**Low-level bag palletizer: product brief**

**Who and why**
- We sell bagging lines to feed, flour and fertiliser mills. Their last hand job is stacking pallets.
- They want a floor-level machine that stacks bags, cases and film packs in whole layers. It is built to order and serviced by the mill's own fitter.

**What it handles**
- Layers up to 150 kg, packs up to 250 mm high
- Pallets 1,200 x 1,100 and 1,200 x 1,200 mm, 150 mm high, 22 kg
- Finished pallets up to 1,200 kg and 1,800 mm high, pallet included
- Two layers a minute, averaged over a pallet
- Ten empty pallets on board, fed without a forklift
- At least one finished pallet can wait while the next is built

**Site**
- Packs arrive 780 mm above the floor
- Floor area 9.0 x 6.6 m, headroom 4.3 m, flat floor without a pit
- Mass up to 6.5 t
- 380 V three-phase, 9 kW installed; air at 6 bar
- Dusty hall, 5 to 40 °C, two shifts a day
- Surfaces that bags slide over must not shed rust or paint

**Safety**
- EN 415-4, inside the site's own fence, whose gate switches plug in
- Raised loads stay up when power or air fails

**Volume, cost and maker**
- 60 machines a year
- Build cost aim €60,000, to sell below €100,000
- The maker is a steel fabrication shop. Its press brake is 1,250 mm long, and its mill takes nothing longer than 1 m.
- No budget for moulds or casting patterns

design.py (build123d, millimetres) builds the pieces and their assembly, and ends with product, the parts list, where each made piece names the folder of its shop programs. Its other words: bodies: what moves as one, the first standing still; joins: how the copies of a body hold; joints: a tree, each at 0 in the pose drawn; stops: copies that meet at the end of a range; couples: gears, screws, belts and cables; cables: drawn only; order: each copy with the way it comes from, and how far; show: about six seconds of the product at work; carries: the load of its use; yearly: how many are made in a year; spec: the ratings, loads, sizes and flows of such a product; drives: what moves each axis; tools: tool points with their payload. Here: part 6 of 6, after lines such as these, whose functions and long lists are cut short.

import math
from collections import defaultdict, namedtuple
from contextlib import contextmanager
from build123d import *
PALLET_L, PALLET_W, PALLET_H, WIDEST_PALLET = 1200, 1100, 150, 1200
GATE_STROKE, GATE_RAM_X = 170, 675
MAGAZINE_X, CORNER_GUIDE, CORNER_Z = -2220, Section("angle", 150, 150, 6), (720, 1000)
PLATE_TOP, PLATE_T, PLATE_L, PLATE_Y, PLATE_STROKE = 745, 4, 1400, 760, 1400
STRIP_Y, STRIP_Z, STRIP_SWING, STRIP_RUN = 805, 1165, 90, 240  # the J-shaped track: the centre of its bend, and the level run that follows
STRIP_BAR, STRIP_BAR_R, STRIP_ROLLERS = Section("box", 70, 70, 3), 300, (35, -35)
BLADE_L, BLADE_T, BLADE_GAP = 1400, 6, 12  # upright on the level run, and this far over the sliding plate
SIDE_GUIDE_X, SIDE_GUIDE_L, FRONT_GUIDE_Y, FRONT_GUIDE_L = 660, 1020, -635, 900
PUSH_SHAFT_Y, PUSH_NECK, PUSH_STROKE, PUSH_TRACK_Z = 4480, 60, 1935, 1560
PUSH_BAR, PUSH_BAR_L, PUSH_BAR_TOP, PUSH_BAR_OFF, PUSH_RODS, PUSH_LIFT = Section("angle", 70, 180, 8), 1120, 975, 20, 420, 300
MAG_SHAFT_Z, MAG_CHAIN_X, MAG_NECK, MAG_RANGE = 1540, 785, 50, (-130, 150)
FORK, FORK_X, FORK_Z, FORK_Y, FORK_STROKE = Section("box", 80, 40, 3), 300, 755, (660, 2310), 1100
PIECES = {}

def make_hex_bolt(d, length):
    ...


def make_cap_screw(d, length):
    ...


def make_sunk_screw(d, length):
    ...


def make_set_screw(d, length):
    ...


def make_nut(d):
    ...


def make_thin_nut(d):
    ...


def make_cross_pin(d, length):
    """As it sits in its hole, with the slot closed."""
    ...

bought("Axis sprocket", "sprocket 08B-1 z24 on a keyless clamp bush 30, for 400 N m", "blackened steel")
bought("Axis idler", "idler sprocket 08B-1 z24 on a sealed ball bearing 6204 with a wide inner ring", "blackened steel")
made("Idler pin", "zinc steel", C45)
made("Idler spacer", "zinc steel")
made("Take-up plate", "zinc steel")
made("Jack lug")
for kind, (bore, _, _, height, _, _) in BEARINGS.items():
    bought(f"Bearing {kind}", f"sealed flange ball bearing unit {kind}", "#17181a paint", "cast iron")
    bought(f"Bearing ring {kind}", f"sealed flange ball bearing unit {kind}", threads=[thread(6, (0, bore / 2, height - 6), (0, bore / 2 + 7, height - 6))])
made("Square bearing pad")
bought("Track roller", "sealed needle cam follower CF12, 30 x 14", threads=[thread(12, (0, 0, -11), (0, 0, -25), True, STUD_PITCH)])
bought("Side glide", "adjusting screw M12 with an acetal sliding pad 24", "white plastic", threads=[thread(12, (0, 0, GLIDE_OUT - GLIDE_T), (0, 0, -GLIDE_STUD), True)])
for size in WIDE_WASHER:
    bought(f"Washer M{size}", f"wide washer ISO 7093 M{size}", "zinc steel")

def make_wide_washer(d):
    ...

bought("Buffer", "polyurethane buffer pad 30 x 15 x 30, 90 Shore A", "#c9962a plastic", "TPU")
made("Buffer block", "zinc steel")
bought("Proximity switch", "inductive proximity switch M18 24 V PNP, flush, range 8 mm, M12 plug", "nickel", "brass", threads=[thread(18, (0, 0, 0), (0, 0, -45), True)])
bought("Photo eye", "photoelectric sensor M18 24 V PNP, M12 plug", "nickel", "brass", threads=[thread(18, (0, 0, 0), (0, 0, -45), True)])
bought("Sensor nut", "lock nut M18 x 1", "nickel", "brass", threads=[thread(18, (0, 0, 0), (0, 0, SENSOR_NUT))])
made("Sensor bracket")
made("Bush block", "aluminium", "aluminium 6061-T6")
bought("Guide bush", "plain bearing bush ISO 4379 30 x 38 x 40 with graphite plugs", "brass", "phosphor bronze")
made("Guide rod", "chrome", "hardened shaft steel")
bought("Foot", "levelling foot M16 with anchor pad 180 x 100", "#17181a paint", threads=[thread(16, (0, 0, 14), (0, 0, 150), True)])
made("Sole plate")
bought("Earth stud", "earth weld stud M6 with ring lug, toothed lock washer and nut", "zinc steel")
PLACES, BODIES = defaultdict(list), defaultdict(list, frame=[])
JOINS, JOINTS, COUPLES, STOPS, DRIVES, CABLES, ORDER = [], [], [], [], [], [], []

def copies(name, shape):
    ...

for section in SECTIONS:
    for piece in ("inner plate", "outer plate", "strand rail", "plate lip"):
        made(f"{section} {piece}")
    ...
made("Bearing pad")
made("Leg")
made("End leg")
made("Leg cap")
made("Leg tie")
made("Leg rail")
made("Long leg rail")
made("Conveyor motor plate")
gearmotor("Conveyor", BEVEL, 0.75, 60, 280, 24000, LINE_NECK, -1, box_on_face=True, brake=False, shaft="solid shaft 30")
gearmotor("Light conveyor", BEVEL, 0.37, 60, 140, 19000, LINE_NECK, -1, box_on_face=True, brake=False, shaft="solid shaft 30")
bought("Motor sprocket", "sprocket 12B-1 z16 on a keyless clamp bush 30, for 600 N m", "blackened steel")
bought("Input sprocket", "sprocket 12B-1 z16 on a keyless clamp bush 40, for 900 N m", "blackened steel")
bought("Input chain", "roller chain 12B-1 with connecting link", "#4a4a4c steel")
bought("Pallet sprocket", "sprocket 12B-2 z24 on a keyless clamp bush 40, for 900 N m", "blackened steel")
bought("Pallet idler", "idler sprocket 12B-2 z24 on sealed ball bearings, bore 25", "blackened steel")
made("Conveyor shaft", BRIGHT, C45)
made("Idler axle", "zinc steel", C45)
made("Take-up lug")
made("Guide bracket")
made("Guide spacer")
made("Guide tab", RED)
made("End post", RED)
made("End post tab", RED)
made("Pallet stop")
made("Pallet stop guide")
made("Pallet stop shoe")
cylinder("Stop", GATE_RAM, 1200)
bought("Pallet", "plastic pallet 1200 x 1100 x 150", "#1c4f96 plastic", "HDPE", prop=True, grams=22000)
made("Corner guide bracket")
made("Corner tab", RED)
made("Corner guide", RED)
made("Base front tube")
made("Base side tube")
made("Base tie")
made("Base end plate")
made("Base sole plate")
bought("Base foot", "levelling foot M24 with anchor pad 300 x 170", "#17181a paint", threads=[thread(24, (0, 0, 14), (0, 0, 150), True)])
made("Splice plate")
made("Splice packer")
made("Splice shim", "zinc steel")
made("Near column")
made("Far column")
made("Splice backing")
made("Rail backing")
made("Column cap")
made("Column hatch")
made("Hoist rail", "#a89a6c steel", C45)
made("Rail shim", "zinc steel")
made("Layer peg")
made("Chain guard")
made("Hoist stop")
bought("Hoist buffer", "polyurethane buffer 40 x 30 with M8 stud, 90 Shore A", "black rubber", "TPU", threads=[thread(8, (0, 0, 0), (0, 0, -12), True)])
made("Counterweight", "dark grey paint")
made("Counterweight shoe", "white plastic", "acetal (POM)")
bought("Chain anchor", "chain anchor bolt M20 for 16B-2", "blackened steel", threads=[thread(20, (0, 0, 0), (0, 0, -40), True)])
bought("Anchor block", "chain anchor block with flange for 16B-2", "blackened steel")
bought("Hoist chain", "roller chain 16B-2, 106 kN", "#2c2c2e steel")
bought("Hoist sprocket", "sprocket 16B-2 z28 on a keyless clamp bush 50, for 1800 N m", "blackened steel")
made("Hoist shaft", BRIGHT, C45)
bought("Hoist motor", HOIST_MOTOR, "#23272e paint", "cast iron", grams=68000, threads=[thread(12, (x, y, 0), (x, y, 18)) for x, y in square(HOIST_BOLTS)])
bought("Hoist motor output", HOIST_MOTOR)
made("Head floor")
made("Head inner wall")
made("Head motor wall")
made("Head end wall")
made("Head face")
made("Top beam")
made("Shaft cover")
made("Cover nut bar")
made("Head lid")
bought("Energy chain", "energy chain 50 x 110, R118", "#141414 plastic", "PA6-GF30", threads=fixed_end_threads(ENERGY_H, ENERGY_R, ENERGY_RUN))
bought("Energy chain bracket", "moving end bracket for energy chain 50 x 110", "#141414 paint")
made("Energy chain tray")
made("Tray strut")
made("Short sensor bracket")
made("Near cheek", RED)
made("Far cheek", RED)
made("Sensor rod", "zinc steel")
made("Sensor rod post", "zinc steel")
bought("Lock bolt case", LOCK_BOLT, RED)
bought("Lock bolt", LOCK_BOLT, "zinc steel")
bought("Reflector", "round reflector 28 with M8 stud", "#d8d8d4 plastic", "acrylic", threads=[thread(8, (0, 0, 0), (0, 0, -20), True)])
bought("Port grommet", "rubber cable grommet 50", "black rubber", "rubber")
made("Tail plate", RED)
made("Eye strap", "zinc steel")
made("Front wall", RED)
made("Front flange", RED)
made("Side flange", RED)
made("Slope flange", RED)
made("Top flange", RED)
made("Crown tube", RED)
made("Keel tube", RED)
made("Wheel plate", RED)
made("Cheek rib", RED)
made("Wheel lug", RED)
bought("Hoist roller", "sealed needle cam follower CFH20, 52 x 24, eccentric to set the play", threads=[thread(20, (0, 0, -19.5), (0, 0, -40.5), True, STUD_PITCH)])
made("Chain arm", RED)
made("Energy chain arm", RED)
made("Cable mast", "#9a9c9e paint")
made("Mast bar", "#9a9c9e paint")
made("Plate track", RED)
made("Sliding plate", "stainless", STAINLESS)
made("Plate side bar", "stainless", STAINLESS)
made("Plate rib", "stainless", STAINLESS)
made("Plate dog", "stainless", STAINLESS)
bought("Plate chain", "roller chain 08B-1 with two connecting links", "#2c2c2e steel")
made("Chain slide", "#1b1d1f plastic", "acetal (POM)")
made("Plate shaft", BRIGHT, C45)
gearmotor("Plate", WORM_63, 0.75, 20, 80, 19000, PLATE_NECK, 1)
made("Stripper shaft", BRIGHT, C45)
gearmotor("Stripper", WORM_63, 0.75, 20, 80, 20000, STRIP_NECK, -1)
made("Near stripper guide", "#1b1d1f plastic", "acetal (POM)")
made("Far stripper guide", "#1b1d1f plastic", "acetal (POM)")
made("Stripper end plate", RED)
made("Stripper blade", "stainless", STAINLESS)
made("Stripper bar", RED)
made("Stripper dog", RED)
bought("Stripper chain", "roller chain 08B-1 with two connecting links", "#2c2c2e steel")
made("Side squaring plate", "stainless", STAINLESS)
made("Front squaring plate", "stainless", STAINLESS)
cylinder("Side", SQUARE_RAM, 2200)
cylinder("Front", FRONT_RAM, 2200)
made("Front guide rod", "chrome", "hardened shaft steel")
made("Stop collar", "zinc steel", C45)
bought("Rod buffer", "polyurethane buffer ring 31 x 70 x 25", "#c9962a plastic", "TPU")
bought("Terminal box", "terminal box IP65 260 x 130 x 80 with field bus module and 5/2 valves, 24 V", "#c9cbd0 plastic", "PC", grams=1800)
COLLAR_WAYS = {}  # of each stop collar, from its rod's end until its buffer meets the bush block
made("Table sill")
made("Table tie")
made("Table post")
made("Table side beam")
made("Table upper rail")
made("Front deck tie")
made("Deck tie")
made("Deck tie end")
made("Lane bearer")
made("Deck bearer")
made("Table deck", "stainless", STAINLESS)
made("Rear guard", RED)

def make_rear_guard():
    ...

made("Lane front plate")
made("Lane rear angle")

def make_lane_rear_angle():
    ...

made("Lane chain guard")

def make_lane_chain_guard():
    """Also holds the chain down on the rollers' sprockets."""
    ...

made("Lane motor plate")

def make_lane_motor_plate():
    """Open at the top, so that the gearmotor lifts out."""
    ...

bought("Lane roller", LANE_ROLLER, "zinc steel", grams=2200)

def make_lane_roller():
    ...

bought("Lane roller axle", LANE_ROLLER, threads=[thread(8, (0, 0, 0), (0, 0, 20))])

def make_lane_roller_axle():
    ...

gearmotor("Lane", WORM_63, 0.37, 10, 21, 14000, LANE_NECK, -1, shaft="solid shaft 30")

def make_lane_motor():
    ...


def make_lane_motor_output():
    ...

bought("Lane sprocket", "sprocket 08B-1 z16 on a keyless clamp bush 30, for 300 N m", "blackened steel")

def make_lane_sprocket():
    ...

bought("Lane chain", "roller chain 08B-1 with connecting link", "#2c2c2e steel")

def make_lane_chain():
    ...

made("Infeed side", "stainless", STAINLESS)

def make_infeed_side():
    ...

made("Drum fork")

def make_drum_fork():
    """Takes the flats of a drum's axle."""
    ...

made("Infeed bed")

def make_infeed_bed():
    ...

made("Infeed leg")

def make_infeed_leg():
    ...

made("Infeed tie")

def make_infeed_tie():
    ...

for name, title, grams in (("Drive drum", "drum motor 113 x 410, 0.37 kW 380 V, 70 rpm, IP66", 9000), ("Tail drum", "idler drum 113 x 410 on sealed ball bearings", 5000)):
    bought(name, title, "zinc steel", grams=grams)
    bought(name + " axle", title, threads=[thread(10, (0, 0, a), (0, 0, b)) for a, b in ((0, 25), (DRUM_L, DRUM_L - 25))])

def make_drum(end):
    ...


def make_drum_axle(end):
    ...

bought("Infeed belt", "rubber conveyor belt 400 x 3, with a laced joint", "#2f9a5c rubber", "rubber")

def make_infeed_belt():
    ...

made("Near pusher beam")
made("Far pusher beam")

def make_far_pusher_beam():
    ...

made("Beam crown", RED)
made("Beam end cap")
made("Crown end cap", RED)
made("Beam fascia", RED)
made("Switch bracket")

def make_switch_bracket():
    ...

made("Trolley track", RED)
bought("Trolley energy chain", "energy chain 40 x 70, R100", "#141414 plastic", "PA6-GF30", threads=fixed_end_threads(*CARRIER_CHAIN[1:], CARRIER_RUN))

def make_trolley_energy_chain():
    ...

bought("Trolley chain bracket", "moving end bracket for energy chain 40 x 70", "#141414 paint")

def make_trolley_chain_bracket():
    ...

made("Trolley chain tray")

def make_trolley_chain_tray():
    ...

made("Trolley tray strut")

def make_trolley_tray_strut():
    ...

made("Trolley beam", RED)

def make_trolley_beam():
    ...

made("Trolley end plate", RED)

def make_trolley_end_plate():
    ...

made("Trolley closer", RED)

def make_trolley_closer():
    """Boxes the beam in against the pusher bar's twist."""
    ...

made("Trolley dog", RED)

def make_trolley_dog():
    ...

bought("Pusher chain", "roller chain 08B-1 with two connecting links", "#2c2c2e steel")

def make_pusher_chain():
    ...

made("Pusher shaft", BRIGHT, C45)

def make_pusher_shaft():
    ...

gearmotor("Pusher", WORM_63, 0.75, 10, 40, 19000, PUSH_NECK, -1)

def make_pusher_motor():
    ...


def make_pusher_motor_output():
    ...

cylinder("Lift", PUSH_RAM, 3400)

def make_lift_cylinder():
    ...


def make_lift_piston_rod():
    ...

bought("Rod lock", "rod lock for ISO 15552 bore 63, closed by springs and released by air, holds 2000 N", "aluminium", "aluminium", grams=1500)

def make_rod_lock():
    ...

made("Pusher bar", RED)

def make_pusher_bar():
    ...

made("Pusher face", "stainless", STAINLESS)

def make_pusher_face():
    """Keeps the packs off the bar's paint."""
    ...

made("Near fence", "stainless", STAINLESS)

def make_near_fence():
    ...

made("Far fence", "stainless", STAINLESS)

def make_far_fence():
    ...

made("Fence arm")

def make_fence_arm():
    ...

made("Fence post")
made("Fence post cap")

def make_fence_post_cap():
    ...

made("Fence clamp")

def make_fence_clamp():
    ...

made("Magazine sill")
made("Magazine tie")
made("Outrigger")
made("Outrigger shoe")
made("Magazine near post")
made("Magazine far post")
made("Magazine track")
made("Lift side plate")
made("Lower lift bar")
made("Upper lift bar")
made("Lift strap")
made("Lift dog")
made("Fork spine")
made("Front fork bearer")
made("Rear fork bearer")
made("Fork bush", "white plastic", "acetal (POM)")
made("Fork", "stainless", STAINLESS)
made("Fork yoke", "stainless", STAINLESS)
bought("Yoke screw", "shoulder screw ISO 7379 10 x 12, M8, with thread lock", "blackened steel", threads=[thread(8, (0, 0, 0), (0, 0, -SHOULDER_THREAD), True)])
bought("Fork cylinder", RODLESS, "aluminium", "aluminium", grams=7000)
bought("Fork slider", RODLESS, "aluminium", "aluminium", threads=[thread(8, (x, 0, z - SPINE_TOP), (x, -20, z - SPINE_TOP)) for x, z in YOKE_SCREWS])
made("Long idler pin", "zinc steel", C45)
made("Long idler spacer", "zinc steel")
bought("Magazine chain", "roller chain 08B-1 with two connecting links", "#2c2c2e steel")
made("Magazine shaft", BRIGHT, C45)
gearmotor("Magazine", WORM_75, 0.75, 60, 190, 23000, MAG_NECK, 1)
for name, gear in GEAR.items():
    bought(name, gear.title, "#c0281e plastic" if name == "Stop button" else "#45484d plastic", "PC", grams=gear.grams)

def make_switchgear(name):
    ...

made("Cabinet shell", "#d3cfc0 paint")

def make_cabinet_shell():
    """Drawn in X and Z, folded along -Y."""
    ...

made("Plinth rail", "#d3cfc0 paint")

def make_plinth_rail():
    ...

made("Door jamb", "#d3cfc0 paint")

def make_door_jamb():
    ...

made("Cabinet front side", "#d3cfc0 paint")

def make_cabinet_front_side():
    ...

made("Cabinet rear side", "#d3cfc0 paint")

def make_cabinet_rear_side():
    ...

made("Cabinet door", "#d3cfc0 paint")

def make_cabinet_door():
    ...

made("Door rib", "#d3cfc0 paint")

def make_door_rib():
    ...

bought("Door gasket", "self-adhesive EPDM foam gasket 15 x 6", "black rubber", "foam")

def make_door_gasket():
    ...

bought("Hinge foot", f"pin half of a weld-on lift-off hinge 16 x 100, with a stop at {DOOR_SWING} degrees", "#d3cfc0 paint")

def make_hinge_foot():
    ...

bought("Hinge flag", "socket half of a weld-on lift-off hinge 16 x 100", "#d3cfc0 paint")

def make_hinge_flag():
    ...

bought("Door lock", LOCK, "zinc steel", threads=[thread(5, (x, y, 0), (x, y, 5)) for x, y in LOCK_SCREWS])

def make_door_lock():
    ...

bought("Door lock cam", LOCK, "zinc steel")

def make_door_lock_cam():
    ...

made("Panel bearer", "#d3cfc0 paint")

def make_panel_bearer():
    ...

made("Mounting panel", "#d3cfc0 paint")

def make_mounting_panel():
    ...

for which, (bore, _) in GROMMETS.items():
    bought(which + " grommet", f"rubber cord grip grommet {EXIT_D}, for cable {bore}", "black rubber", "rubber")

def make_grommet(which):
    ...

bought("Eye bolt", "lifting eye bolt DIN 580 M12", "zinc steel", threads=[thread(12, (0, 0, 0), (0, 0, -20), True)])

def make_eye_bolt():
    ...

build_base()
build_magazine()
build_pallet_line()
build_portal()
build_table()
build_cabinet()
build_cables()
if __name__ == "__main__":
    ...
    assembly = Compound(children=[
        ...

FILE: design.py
        *copies("Fence post cap", make_fence_post_cap()),  # Fence post cap
        *copies("Far pusher beam", make_far_pusher_beam()),  # Far pusher beam
        *copies("Switch bracket", make_switch_bracket()),  # Switch bracket
        *copies("Trolley tray strut", make_trolley_tray_strut()),  # Trolley tray strut
        *copies("Trolley chain tray", make_trolley_chain_tray()),  # Trolley chain tray
        *copies("Rear guard", make_rear_guard()),  # Rear guard
        *copies("Lane roller axle", make_lane_roller_axle()),  # Lane roller axle
        *copies("Lane roller", make_lane_roller()),  # Lane roller
        *copies("Lane rear angle", make_lane_rear_angle()),  # Lane rear angle
        *copies("Lane chain guard", make_lane_chain_guard()),  # Lane chain guard
        *copies("Lane motor plate", make_lane_motor_plate()),  # Lane motor plate
        *copies("Lane motor", make_lane_motor()),  # Lane motor
        *copies("Lane motor output", make_lane_motor_output()),  # Lane motor output
        *copies("Lane sprocket", make_lane_sprocket()),  # Lane sprocket
        *copies("Lane chain", make_lane_chain()),  # Lane chain
        *copies("Near fence", make_near_fence()),  # Near fence
        *copies("Fence arm", make_fence_arm()),  # Fence arm
        *copies("Fence clamp", make_fence_clamp()),  # Fence clamp
        *copies("Far fence", make_far_fence()),  # Far fence
        *copies("Trolley energy chain", make_trolley_energy_chain()),  # Trolley energy chain
        *copies("Trolley beam", make_trolley_beam()),  # Trolley beam
        *copies("Trolley end plate", make_trolley_end_plate()),  # Trolley end plate
        *copies("Trolley closer", make_trolley_closer()),  # Trolley closer
        *copies("Trolley dog", make_trolley_dog()),  # Trolley dog
        *copies("Trolley chain bracket", make_trolley_chain_bracket()),  # Trolley chain bracket
        *copies("Lift cylinder", make_lift_cylinder()),  # Lift cylinder
        *copies("Lift piston rod", make_lift_piston_rod()),  # Lift piston rod
        *copies("Rod lock", make_rod_lock()),  # Rod lock
        *copies("Pusher bar", make_pusher_bar()),  # Pusher bar
        *copies("Pusher face", make_pusher_face()),  # Pusher face
        *copies("Pusher motor", make_pusher_motor()),  # Pusher motor
        *copies("Pusher motor output", make_pusher_motor_output()),  # Pusher motor output
        *copies("Pusher shaft", make_pusher_shaft()),  # Pusher shaft
        *copies("Pusher chain", make_pusher_chain()),  # Pusher chain
        *copies("Infeed bed", make_infeed_bed()),  # Infeed bed
        *copies("Infeed side", make_infeed_side()),  # Infeed side
        *copies("Drum fork", make_drum_fork()),  # Drum fork
        *copies("Infeed leg", make_infeed_leg()),  # Infeed leg
        *copies("Infeed tie", make_infeed_tie()),  # Infeed tie
        *copies("Tail drum axle", make_drum_axle("Tail")),  # Tail drum axle
        *copies("Tail drum", make_drum("Tail")),  # Tail drum
        *copies("Drive drum axle", make_drum_axle("Drive")),  # Drive drum axle
        *copies("Drive drum", make_drum("Drive")),  # Drive drum
        *copies("Infeed belt", make_infeed_belt()),  # Infeed belt
        *copies("Cabinet shell", make_cabinet_shell()),  # Cabinet shell
        *copies("Panel bearer", make_panel_bearer()),  # Panel bearer
        *copies("Mounting panel", make_mounting_panel()),  # Mounting panel
        *copies("Cabinet front side", make_cabinet_front_side()),  # Cabinet front side
        *copies("Cabinet rear side", make_cabinet_rear_side()),  # Cabinet rear side
        *copies("Hinge foot", make_hinge_foot()),  # Hinge foot
        *copies("Plinth rail", make_plinth_rail()),  # Plinth rail
        *copies("Door jamb", make_door_jamb()),  # Door jamb
        *copies("Eye bolt", make_eye_bolt()),  # Eye bolt
        *copies("Power grommet", make_grommet("Power")),  # Power grommet
        *copies("Signal grommet", make_grommet("Signal")),  # Signal grommet
        *copies("Breakers", make_switchgear("Breakers")),  # Breakers
        *copies("Contactor", make_switchgear("Contactor")),  # Contactor
        *copies("Power supply", make_switchgear("Power supply")),  # Power supply
        *copies("Motor breakers", make_switchgear("Motor breakers")),  # Motor breakers
        *copies("Hoist inverter", make_switchgear("Hoist inverter")),  # Hoist inverter
        *copies("Axis inverter", make_switchgear("Axis inverter")),  # Axis inverter
        *copies("Soft starter", make_switchgear("Soft starter")),  # Soft starter
        *copies("PLC", make_switchgear("PLC")),  # PLC
        *copies("Safety relay", make_switchgear("Safety relay")),  # Safety relay
        *copies("Earth bar", make_switchgear("Earth bar")),  # Earth bar
        *copies("Isolator", make_switchgear("Isolator")),  # Isolator
        *copies("Mains inlet", make_switchgear("Mains inlet")),  # Mains inlet
        *copies("Fence socket", make_switchgear("Fence socket")),  # Fence socket
        *copies("Filter fan", make_switchgear("Filter fan")),  # Filter fan
        *copies("Air service unit", make_switchgear("Air service unit")),  # Air service unit
        *copies("Valve bank", make_switchgear("Valve bank")),  # Valve bank
        *copies("Cabinet door", make_cabinet_door()),  # Cabinet door
        *copies("Door rib", make_door_rib()),  # Door rib
        *copies("Hinge flag", make_hinge_flag()),  # Hinge flag
        *copies("Door gasket", make_door_gasket()),  # Door gasket
        *copies("Touch screen", make_switchgear("Touch screen")),  # Touch screen
        *copies("Reset button", make_switchgear("Reset button")),  # Reset button
        *copies("Door lock", make_door_lock()),  # Door lock
        *copies("Door lock cam", make_door_lock_cam()),  # Door lock cam
        *copies("Bolt M10x16, thread lock", make_hex_bolt(10, 16)),  # Bolt M10x16, thread lock
        *copies("Bolt M10x20, thread lock", make_hex_bolt(10, 20)),  # Bolt M10x20, thread lock
        *copies("Bolt M10x25, thread lock", make_hex_bolt(10, 25)),  # Bolt M10x25, thread lock
        *copies("Bolt M10x40, thread lock", make_hex_bolt(10, 40)),  # Bolt M10x40, thread lock
        *copies("Bolt M10x60, thread lock", make_hex_bolt(10, 60)),  # Bolt M10x60, thread lock
        *copies("Bolt M12x25, thread lock", make_hex_bolt(12, 25)),  # Bolt M12x25, thread lock
        *copies("Bolt M12x30, thread lock", make_hex_bolt(12, 30)),  # Bolt M12x30, thread lock
        *copies("Bolt M12x40, thread lock", make_hex_bolt(12, 40)),  # Bolt M12x40, thread lock
        *copies("Bolt M14x30, thread lock", make_hex_bolt(14, 30)),  # Bolt M14x30, thread lock
        *copies("Bolt M16x35, thread lock", make_hex_bolt(16, 35)),  # Bolt M16x35, thread lock
        *copies("Bolt M6x10, thread lock", make_hex_bolt(6, 10)),  # Bolt M6x10, thread lock
        *copies("Bolt M6x12, nylon patch", make_hex_bolt(6, 12)),  # Bolt M6x12, nylon patch
        *copies("Bolt M6x12, thread lock", make_hex_bolt(6, 12)),  # Bolt M6x12, thread lock
        *copies("Bolt M6x20, thread lock", make_hex_bolt(6, 20)),  # Bolt M6x20, thread lock
        *copies("Bolt M6x8, thread lock", make_hex_bolt(6, 8)),  # Bolt M6x8, thread lock
        *copies("Bolt M8x16, thread lock", make_hex_bolt(8, 16)),  # Bolt M8x16, thread lock
        *copies("Bolt M8x20, thread lock", make_hex_bolt(8, 20)),  # Bolt M8x20, thread lock
        *copies("Bolt M8x25, thread lock", make_hex_bolt(8, 25)),  # Bolt M8x25, thread lock
        *copies("Bolt M8x30, nylon patch", make_hex_bolt(8, 30)),  # Bolt M8x30, nylon patch
        *copies("Bolt M8x30, thread lock", make_hex_bolt(8, 30)),  # Bolt M8x30, thread lock
        *copies("Bolt M8x60, thread lock", make_hex_bolt(8, 60)),  # Bolt M8x60, thread lock
        *copies("Bolt M8x75, thread lock", make_hex_bolt(8, 75)),  # Bolt M8x75, thread lock
        *copies("Cap screw M5x10, nylon patch", make_cap_screw(5, 10)),  # Cap screw M5x10, nylon patch
        *copies("Cap screw M5x12, nylon patch", make_cap_screw(5, 12)),  # Cap screw M5x12, nylon patch
        *copies("Cap screw M5x8, nylon patch", make_cap_screw(5, 8)),  # Cap screw M5x8, nylon patch
        *copies("Cap screw M6x16, thread lock", make_cap_screw(6, 16)),  # Cap screw M6x16, thread lock
        *copies("Cap screw M6x60, thread lock", make_cap_screw(6, 60)),  # Cap screw M6x60, thread lock
        *copies("Cap screw M8x120, thread lock", make_cap_screw(8, 120)),  # Cap screw M8x120, thread lock
        *copies("Cap screw M8x25, thread lock", make_cap_screw(8, 25)),  # Cap screw M8x25, thread lock
        *copies("Cap screw M8x45, thread lock", make_cap_screw(8, 45)),  # Cap screw M8x45, thread lock
        *copies("Cross pin 8x40", make_cross_pin(8, 40)),  # Cross pin 8x40
        *copies("Nut M10", make_nut(10)),  # Nut M10
        *copies("Nut M12", make_nut(12)),  # Nut M12
        *copies("Nut M16", make_nut(16)),  # Nut M16
        *copies("Nut M24", make_nut(24)),  # Nut M24
        *copies("Nut M5", make_nut(5)),  # Nut M5

        *copies("Nut M8", make_nut(8)),  # Nut M8
        *copies("Set screw M6x6, thread lock", make_set_screw(6, 6)),  # Set screw M6x6, thread lock
        *copies("Sunk screw M12x60, thread lock", make_sunk_screw(12, 60)),  # Sunk screw M12x60, thread lock
        *copies("Sunk screw M6x10, thread lock", make_sunk_screw(6, 10)),  # Sunk screw M6x10, thread lock
        *copies("Sunk screw M6x12, thread lock", make_sunk_screw(6, 12)),  # Sunk screw M6x12, thread lock
        *copies("Sunk screw M6x16, thread lock", make_sunk_screw(6, 16)),  # Sunk screw M6x16, thread lock
        *copies("Sunk screw M6x40, thread lock", make_sunk_screw(6, 40)),  # Sunk screw M6x40, thread lock
        *copies("Sunk screw M8x25, thread lock", make_sunk_screw(8, 25)),  # Sunk screw M8x25, thread lock
        *copies("Thin nut M12", make_thin_nut(12)),  # Thin nut M12
        *copies("Thin nut M20", make_thin_nut(20)),  # Thin nut M20
        *copies("Washer M10", make_wide_washer(10)),  # Washer M10
        *copies("Washer M6", make_wide_washer(6)),  # Washer M6
        *copies("Washer M8", make_wide_washer(8)),  # Washer M8
    ])

GUIDES, PALLET_STOPS = ("near guide", "far guide", "front guide"), ("near pallet stop", "far pallet stop")
SHOW_LIFT = 1200
SQUARED = dict(zip(GUIDES, [SIDE_GUIDE_X - PALLET_L / 2] * 2 + [-FRONT_GUIDE_Y - PALLET_W / 2]))  # each guide's way to a layer of the pallet's size
COLLARS_SET = {collar: SQUARED[collar.partition(" collar")[0]] - way for collar, way in COLLAR_WAYS.items()}
STRIPPED = PALLET_W / 2 - (STRIP_Y - STRIP_BAR.h / 2 - BLADE_T)
# Weld beads and the feet's floor anchors are left off
# The machine works inside the site's fence, whose gate switches and light curtains plug into the fence socket

product = {
    "name": "Low-level portal palletizer robot",
    "yearly": 60,
    "pieces": PIECES,
    "bodies": BODIES,
    "joins": JOINS,
    "joints": JOINTS,
    "couples": COUPLES,
    "stops": STOPS,
    "drives": DRIVES,
    "order": ORDER,
    # Supply: 380 V, 3 phases and earth, 32 A inlet > terminal strip > isolator > breakers 25 A > two safety contactors > a motor breaker and a feed for each drive; 8.8 kW installed.
    # Earth: inlet > earth bar > a stud on the cabinet, its door, the carriage and each frame; each motor has its own earth core.
    # 24 V, 10 A: power supply behind the breakers > fuses > PLC, touch screen, safety relay, filter fan, valves and sensors.
    # Air: 6 bar, G1/2 > service unit > valve bank (pallet stops, forks, pusher lift, rod lock) and terminal box (three squaring guides).
    # Hoist motor, brake and encoder: breaker 6.3 A, hoist inverter (5.5 A), one hybrid cable 4 x 1.5 mm2 with brake and encoder pairs.
    # Plate, stripper, pusher, magazine and lane motors with their brakes and encoders: a breaker (2.5 A; lane 1.6 A), an axis inverter and a hybrid cable each;
    #   those of plate and stripper run through the energy chain, beside the carriage's bus cable, air hose and earth lead.
    # Four conveyor motors and the drum motor: a breaker (2.5 A; drum and magazine conveyor 1.6 A), a soft starter (3 A) and a cable each.
    # Commands: a bus lead from the PLC to each inverter, a start lead to each soft starter, and one from the motor breakers' signal contacts.
    # Peg switch, two limit switches each of plate and stripper, and the reed switches of the three squaring cylinders: terminal box, one lead each.
    # Stop buttons on the door, the magazine and the discharge section, and the fence socket: two channels each to the safety relay. It drops both contactors
    #   (coil and mirror contact in one lead each), every inverter's STO and the dump valve, and tells the PLC; brakes and rod lock fall in, until the reset button is pressed.
    # The forks' leads hang in free loops; cable ties and ducts are left off
    "cables": CABLES,
    "tools": [{"on": "Sliding plate-1", "at": [0, PLATE_Y + PLATE_L / 2, PLATE_TOP], "payload_kg": 150},
              {"on": "Fork-1", "at": [MAGAZINE_X, FORK_Y[0] + PALLET_W / 2, FORK_Z + FORK.h / 2], "payload_kg": 200}],
    "carries": [{"on": ["Sliding plate-1"], "newtons": 1500}],
    "spec": {
        "size": [7900, 5930, 3750],
        "grams": 5250000,
        "volts": 380,
        "watts": 8800,
    },
    "show": [
        {"move": {"infeed": 720, "lane": 720, "forks": -FORK_STROKE, **COLLARS_SET}, "seconds": 0.5},
        {"move": {"pusher": -PUSH_STROKE, "magazine lift": MAG_RANGE[1]}, "seconds": 0.8},
        {"move": {"pusher lift": PUSH_LIFT, "pusher": -PUSH_STROKE + 500}, "seconds": 0.3},
        {"move": {"hoist": SHOW_LIFT, "pusher": 0, "magazine conveyor": 360}, "seconds": 1},
        {"move": {"sliding plate": -PLATE_STROKE, "pusher lift": 0, "magazine lift": 0}, "seconds": 0.7},
        {"move": {"stripper.turn": -STRIP_SWING, "forks": 0}, "seconds": 0.4},
        {"move": {"stripper.slide": STRIPPED, **SQUARED}, "seconds": 0.3},
        {"move": {"sliding plate": 0}, "seconds": 0.7},
        {"move": {"stripper.slide": 0, **dict.fromkeys(GUIDES, 0)}, "seconds": 0.2},
        {"move": {"stripper.turn": 0, **dict.fromkeys(PALLET_STOPS, -GATE_STROKE)}, "seconds": 0.3},
        {"move": {"hoist": 0, "station conveyor": 720, "transfer conveyor": 720, "discharge conveyor": 720}, "seconds": 1},
    ],
}
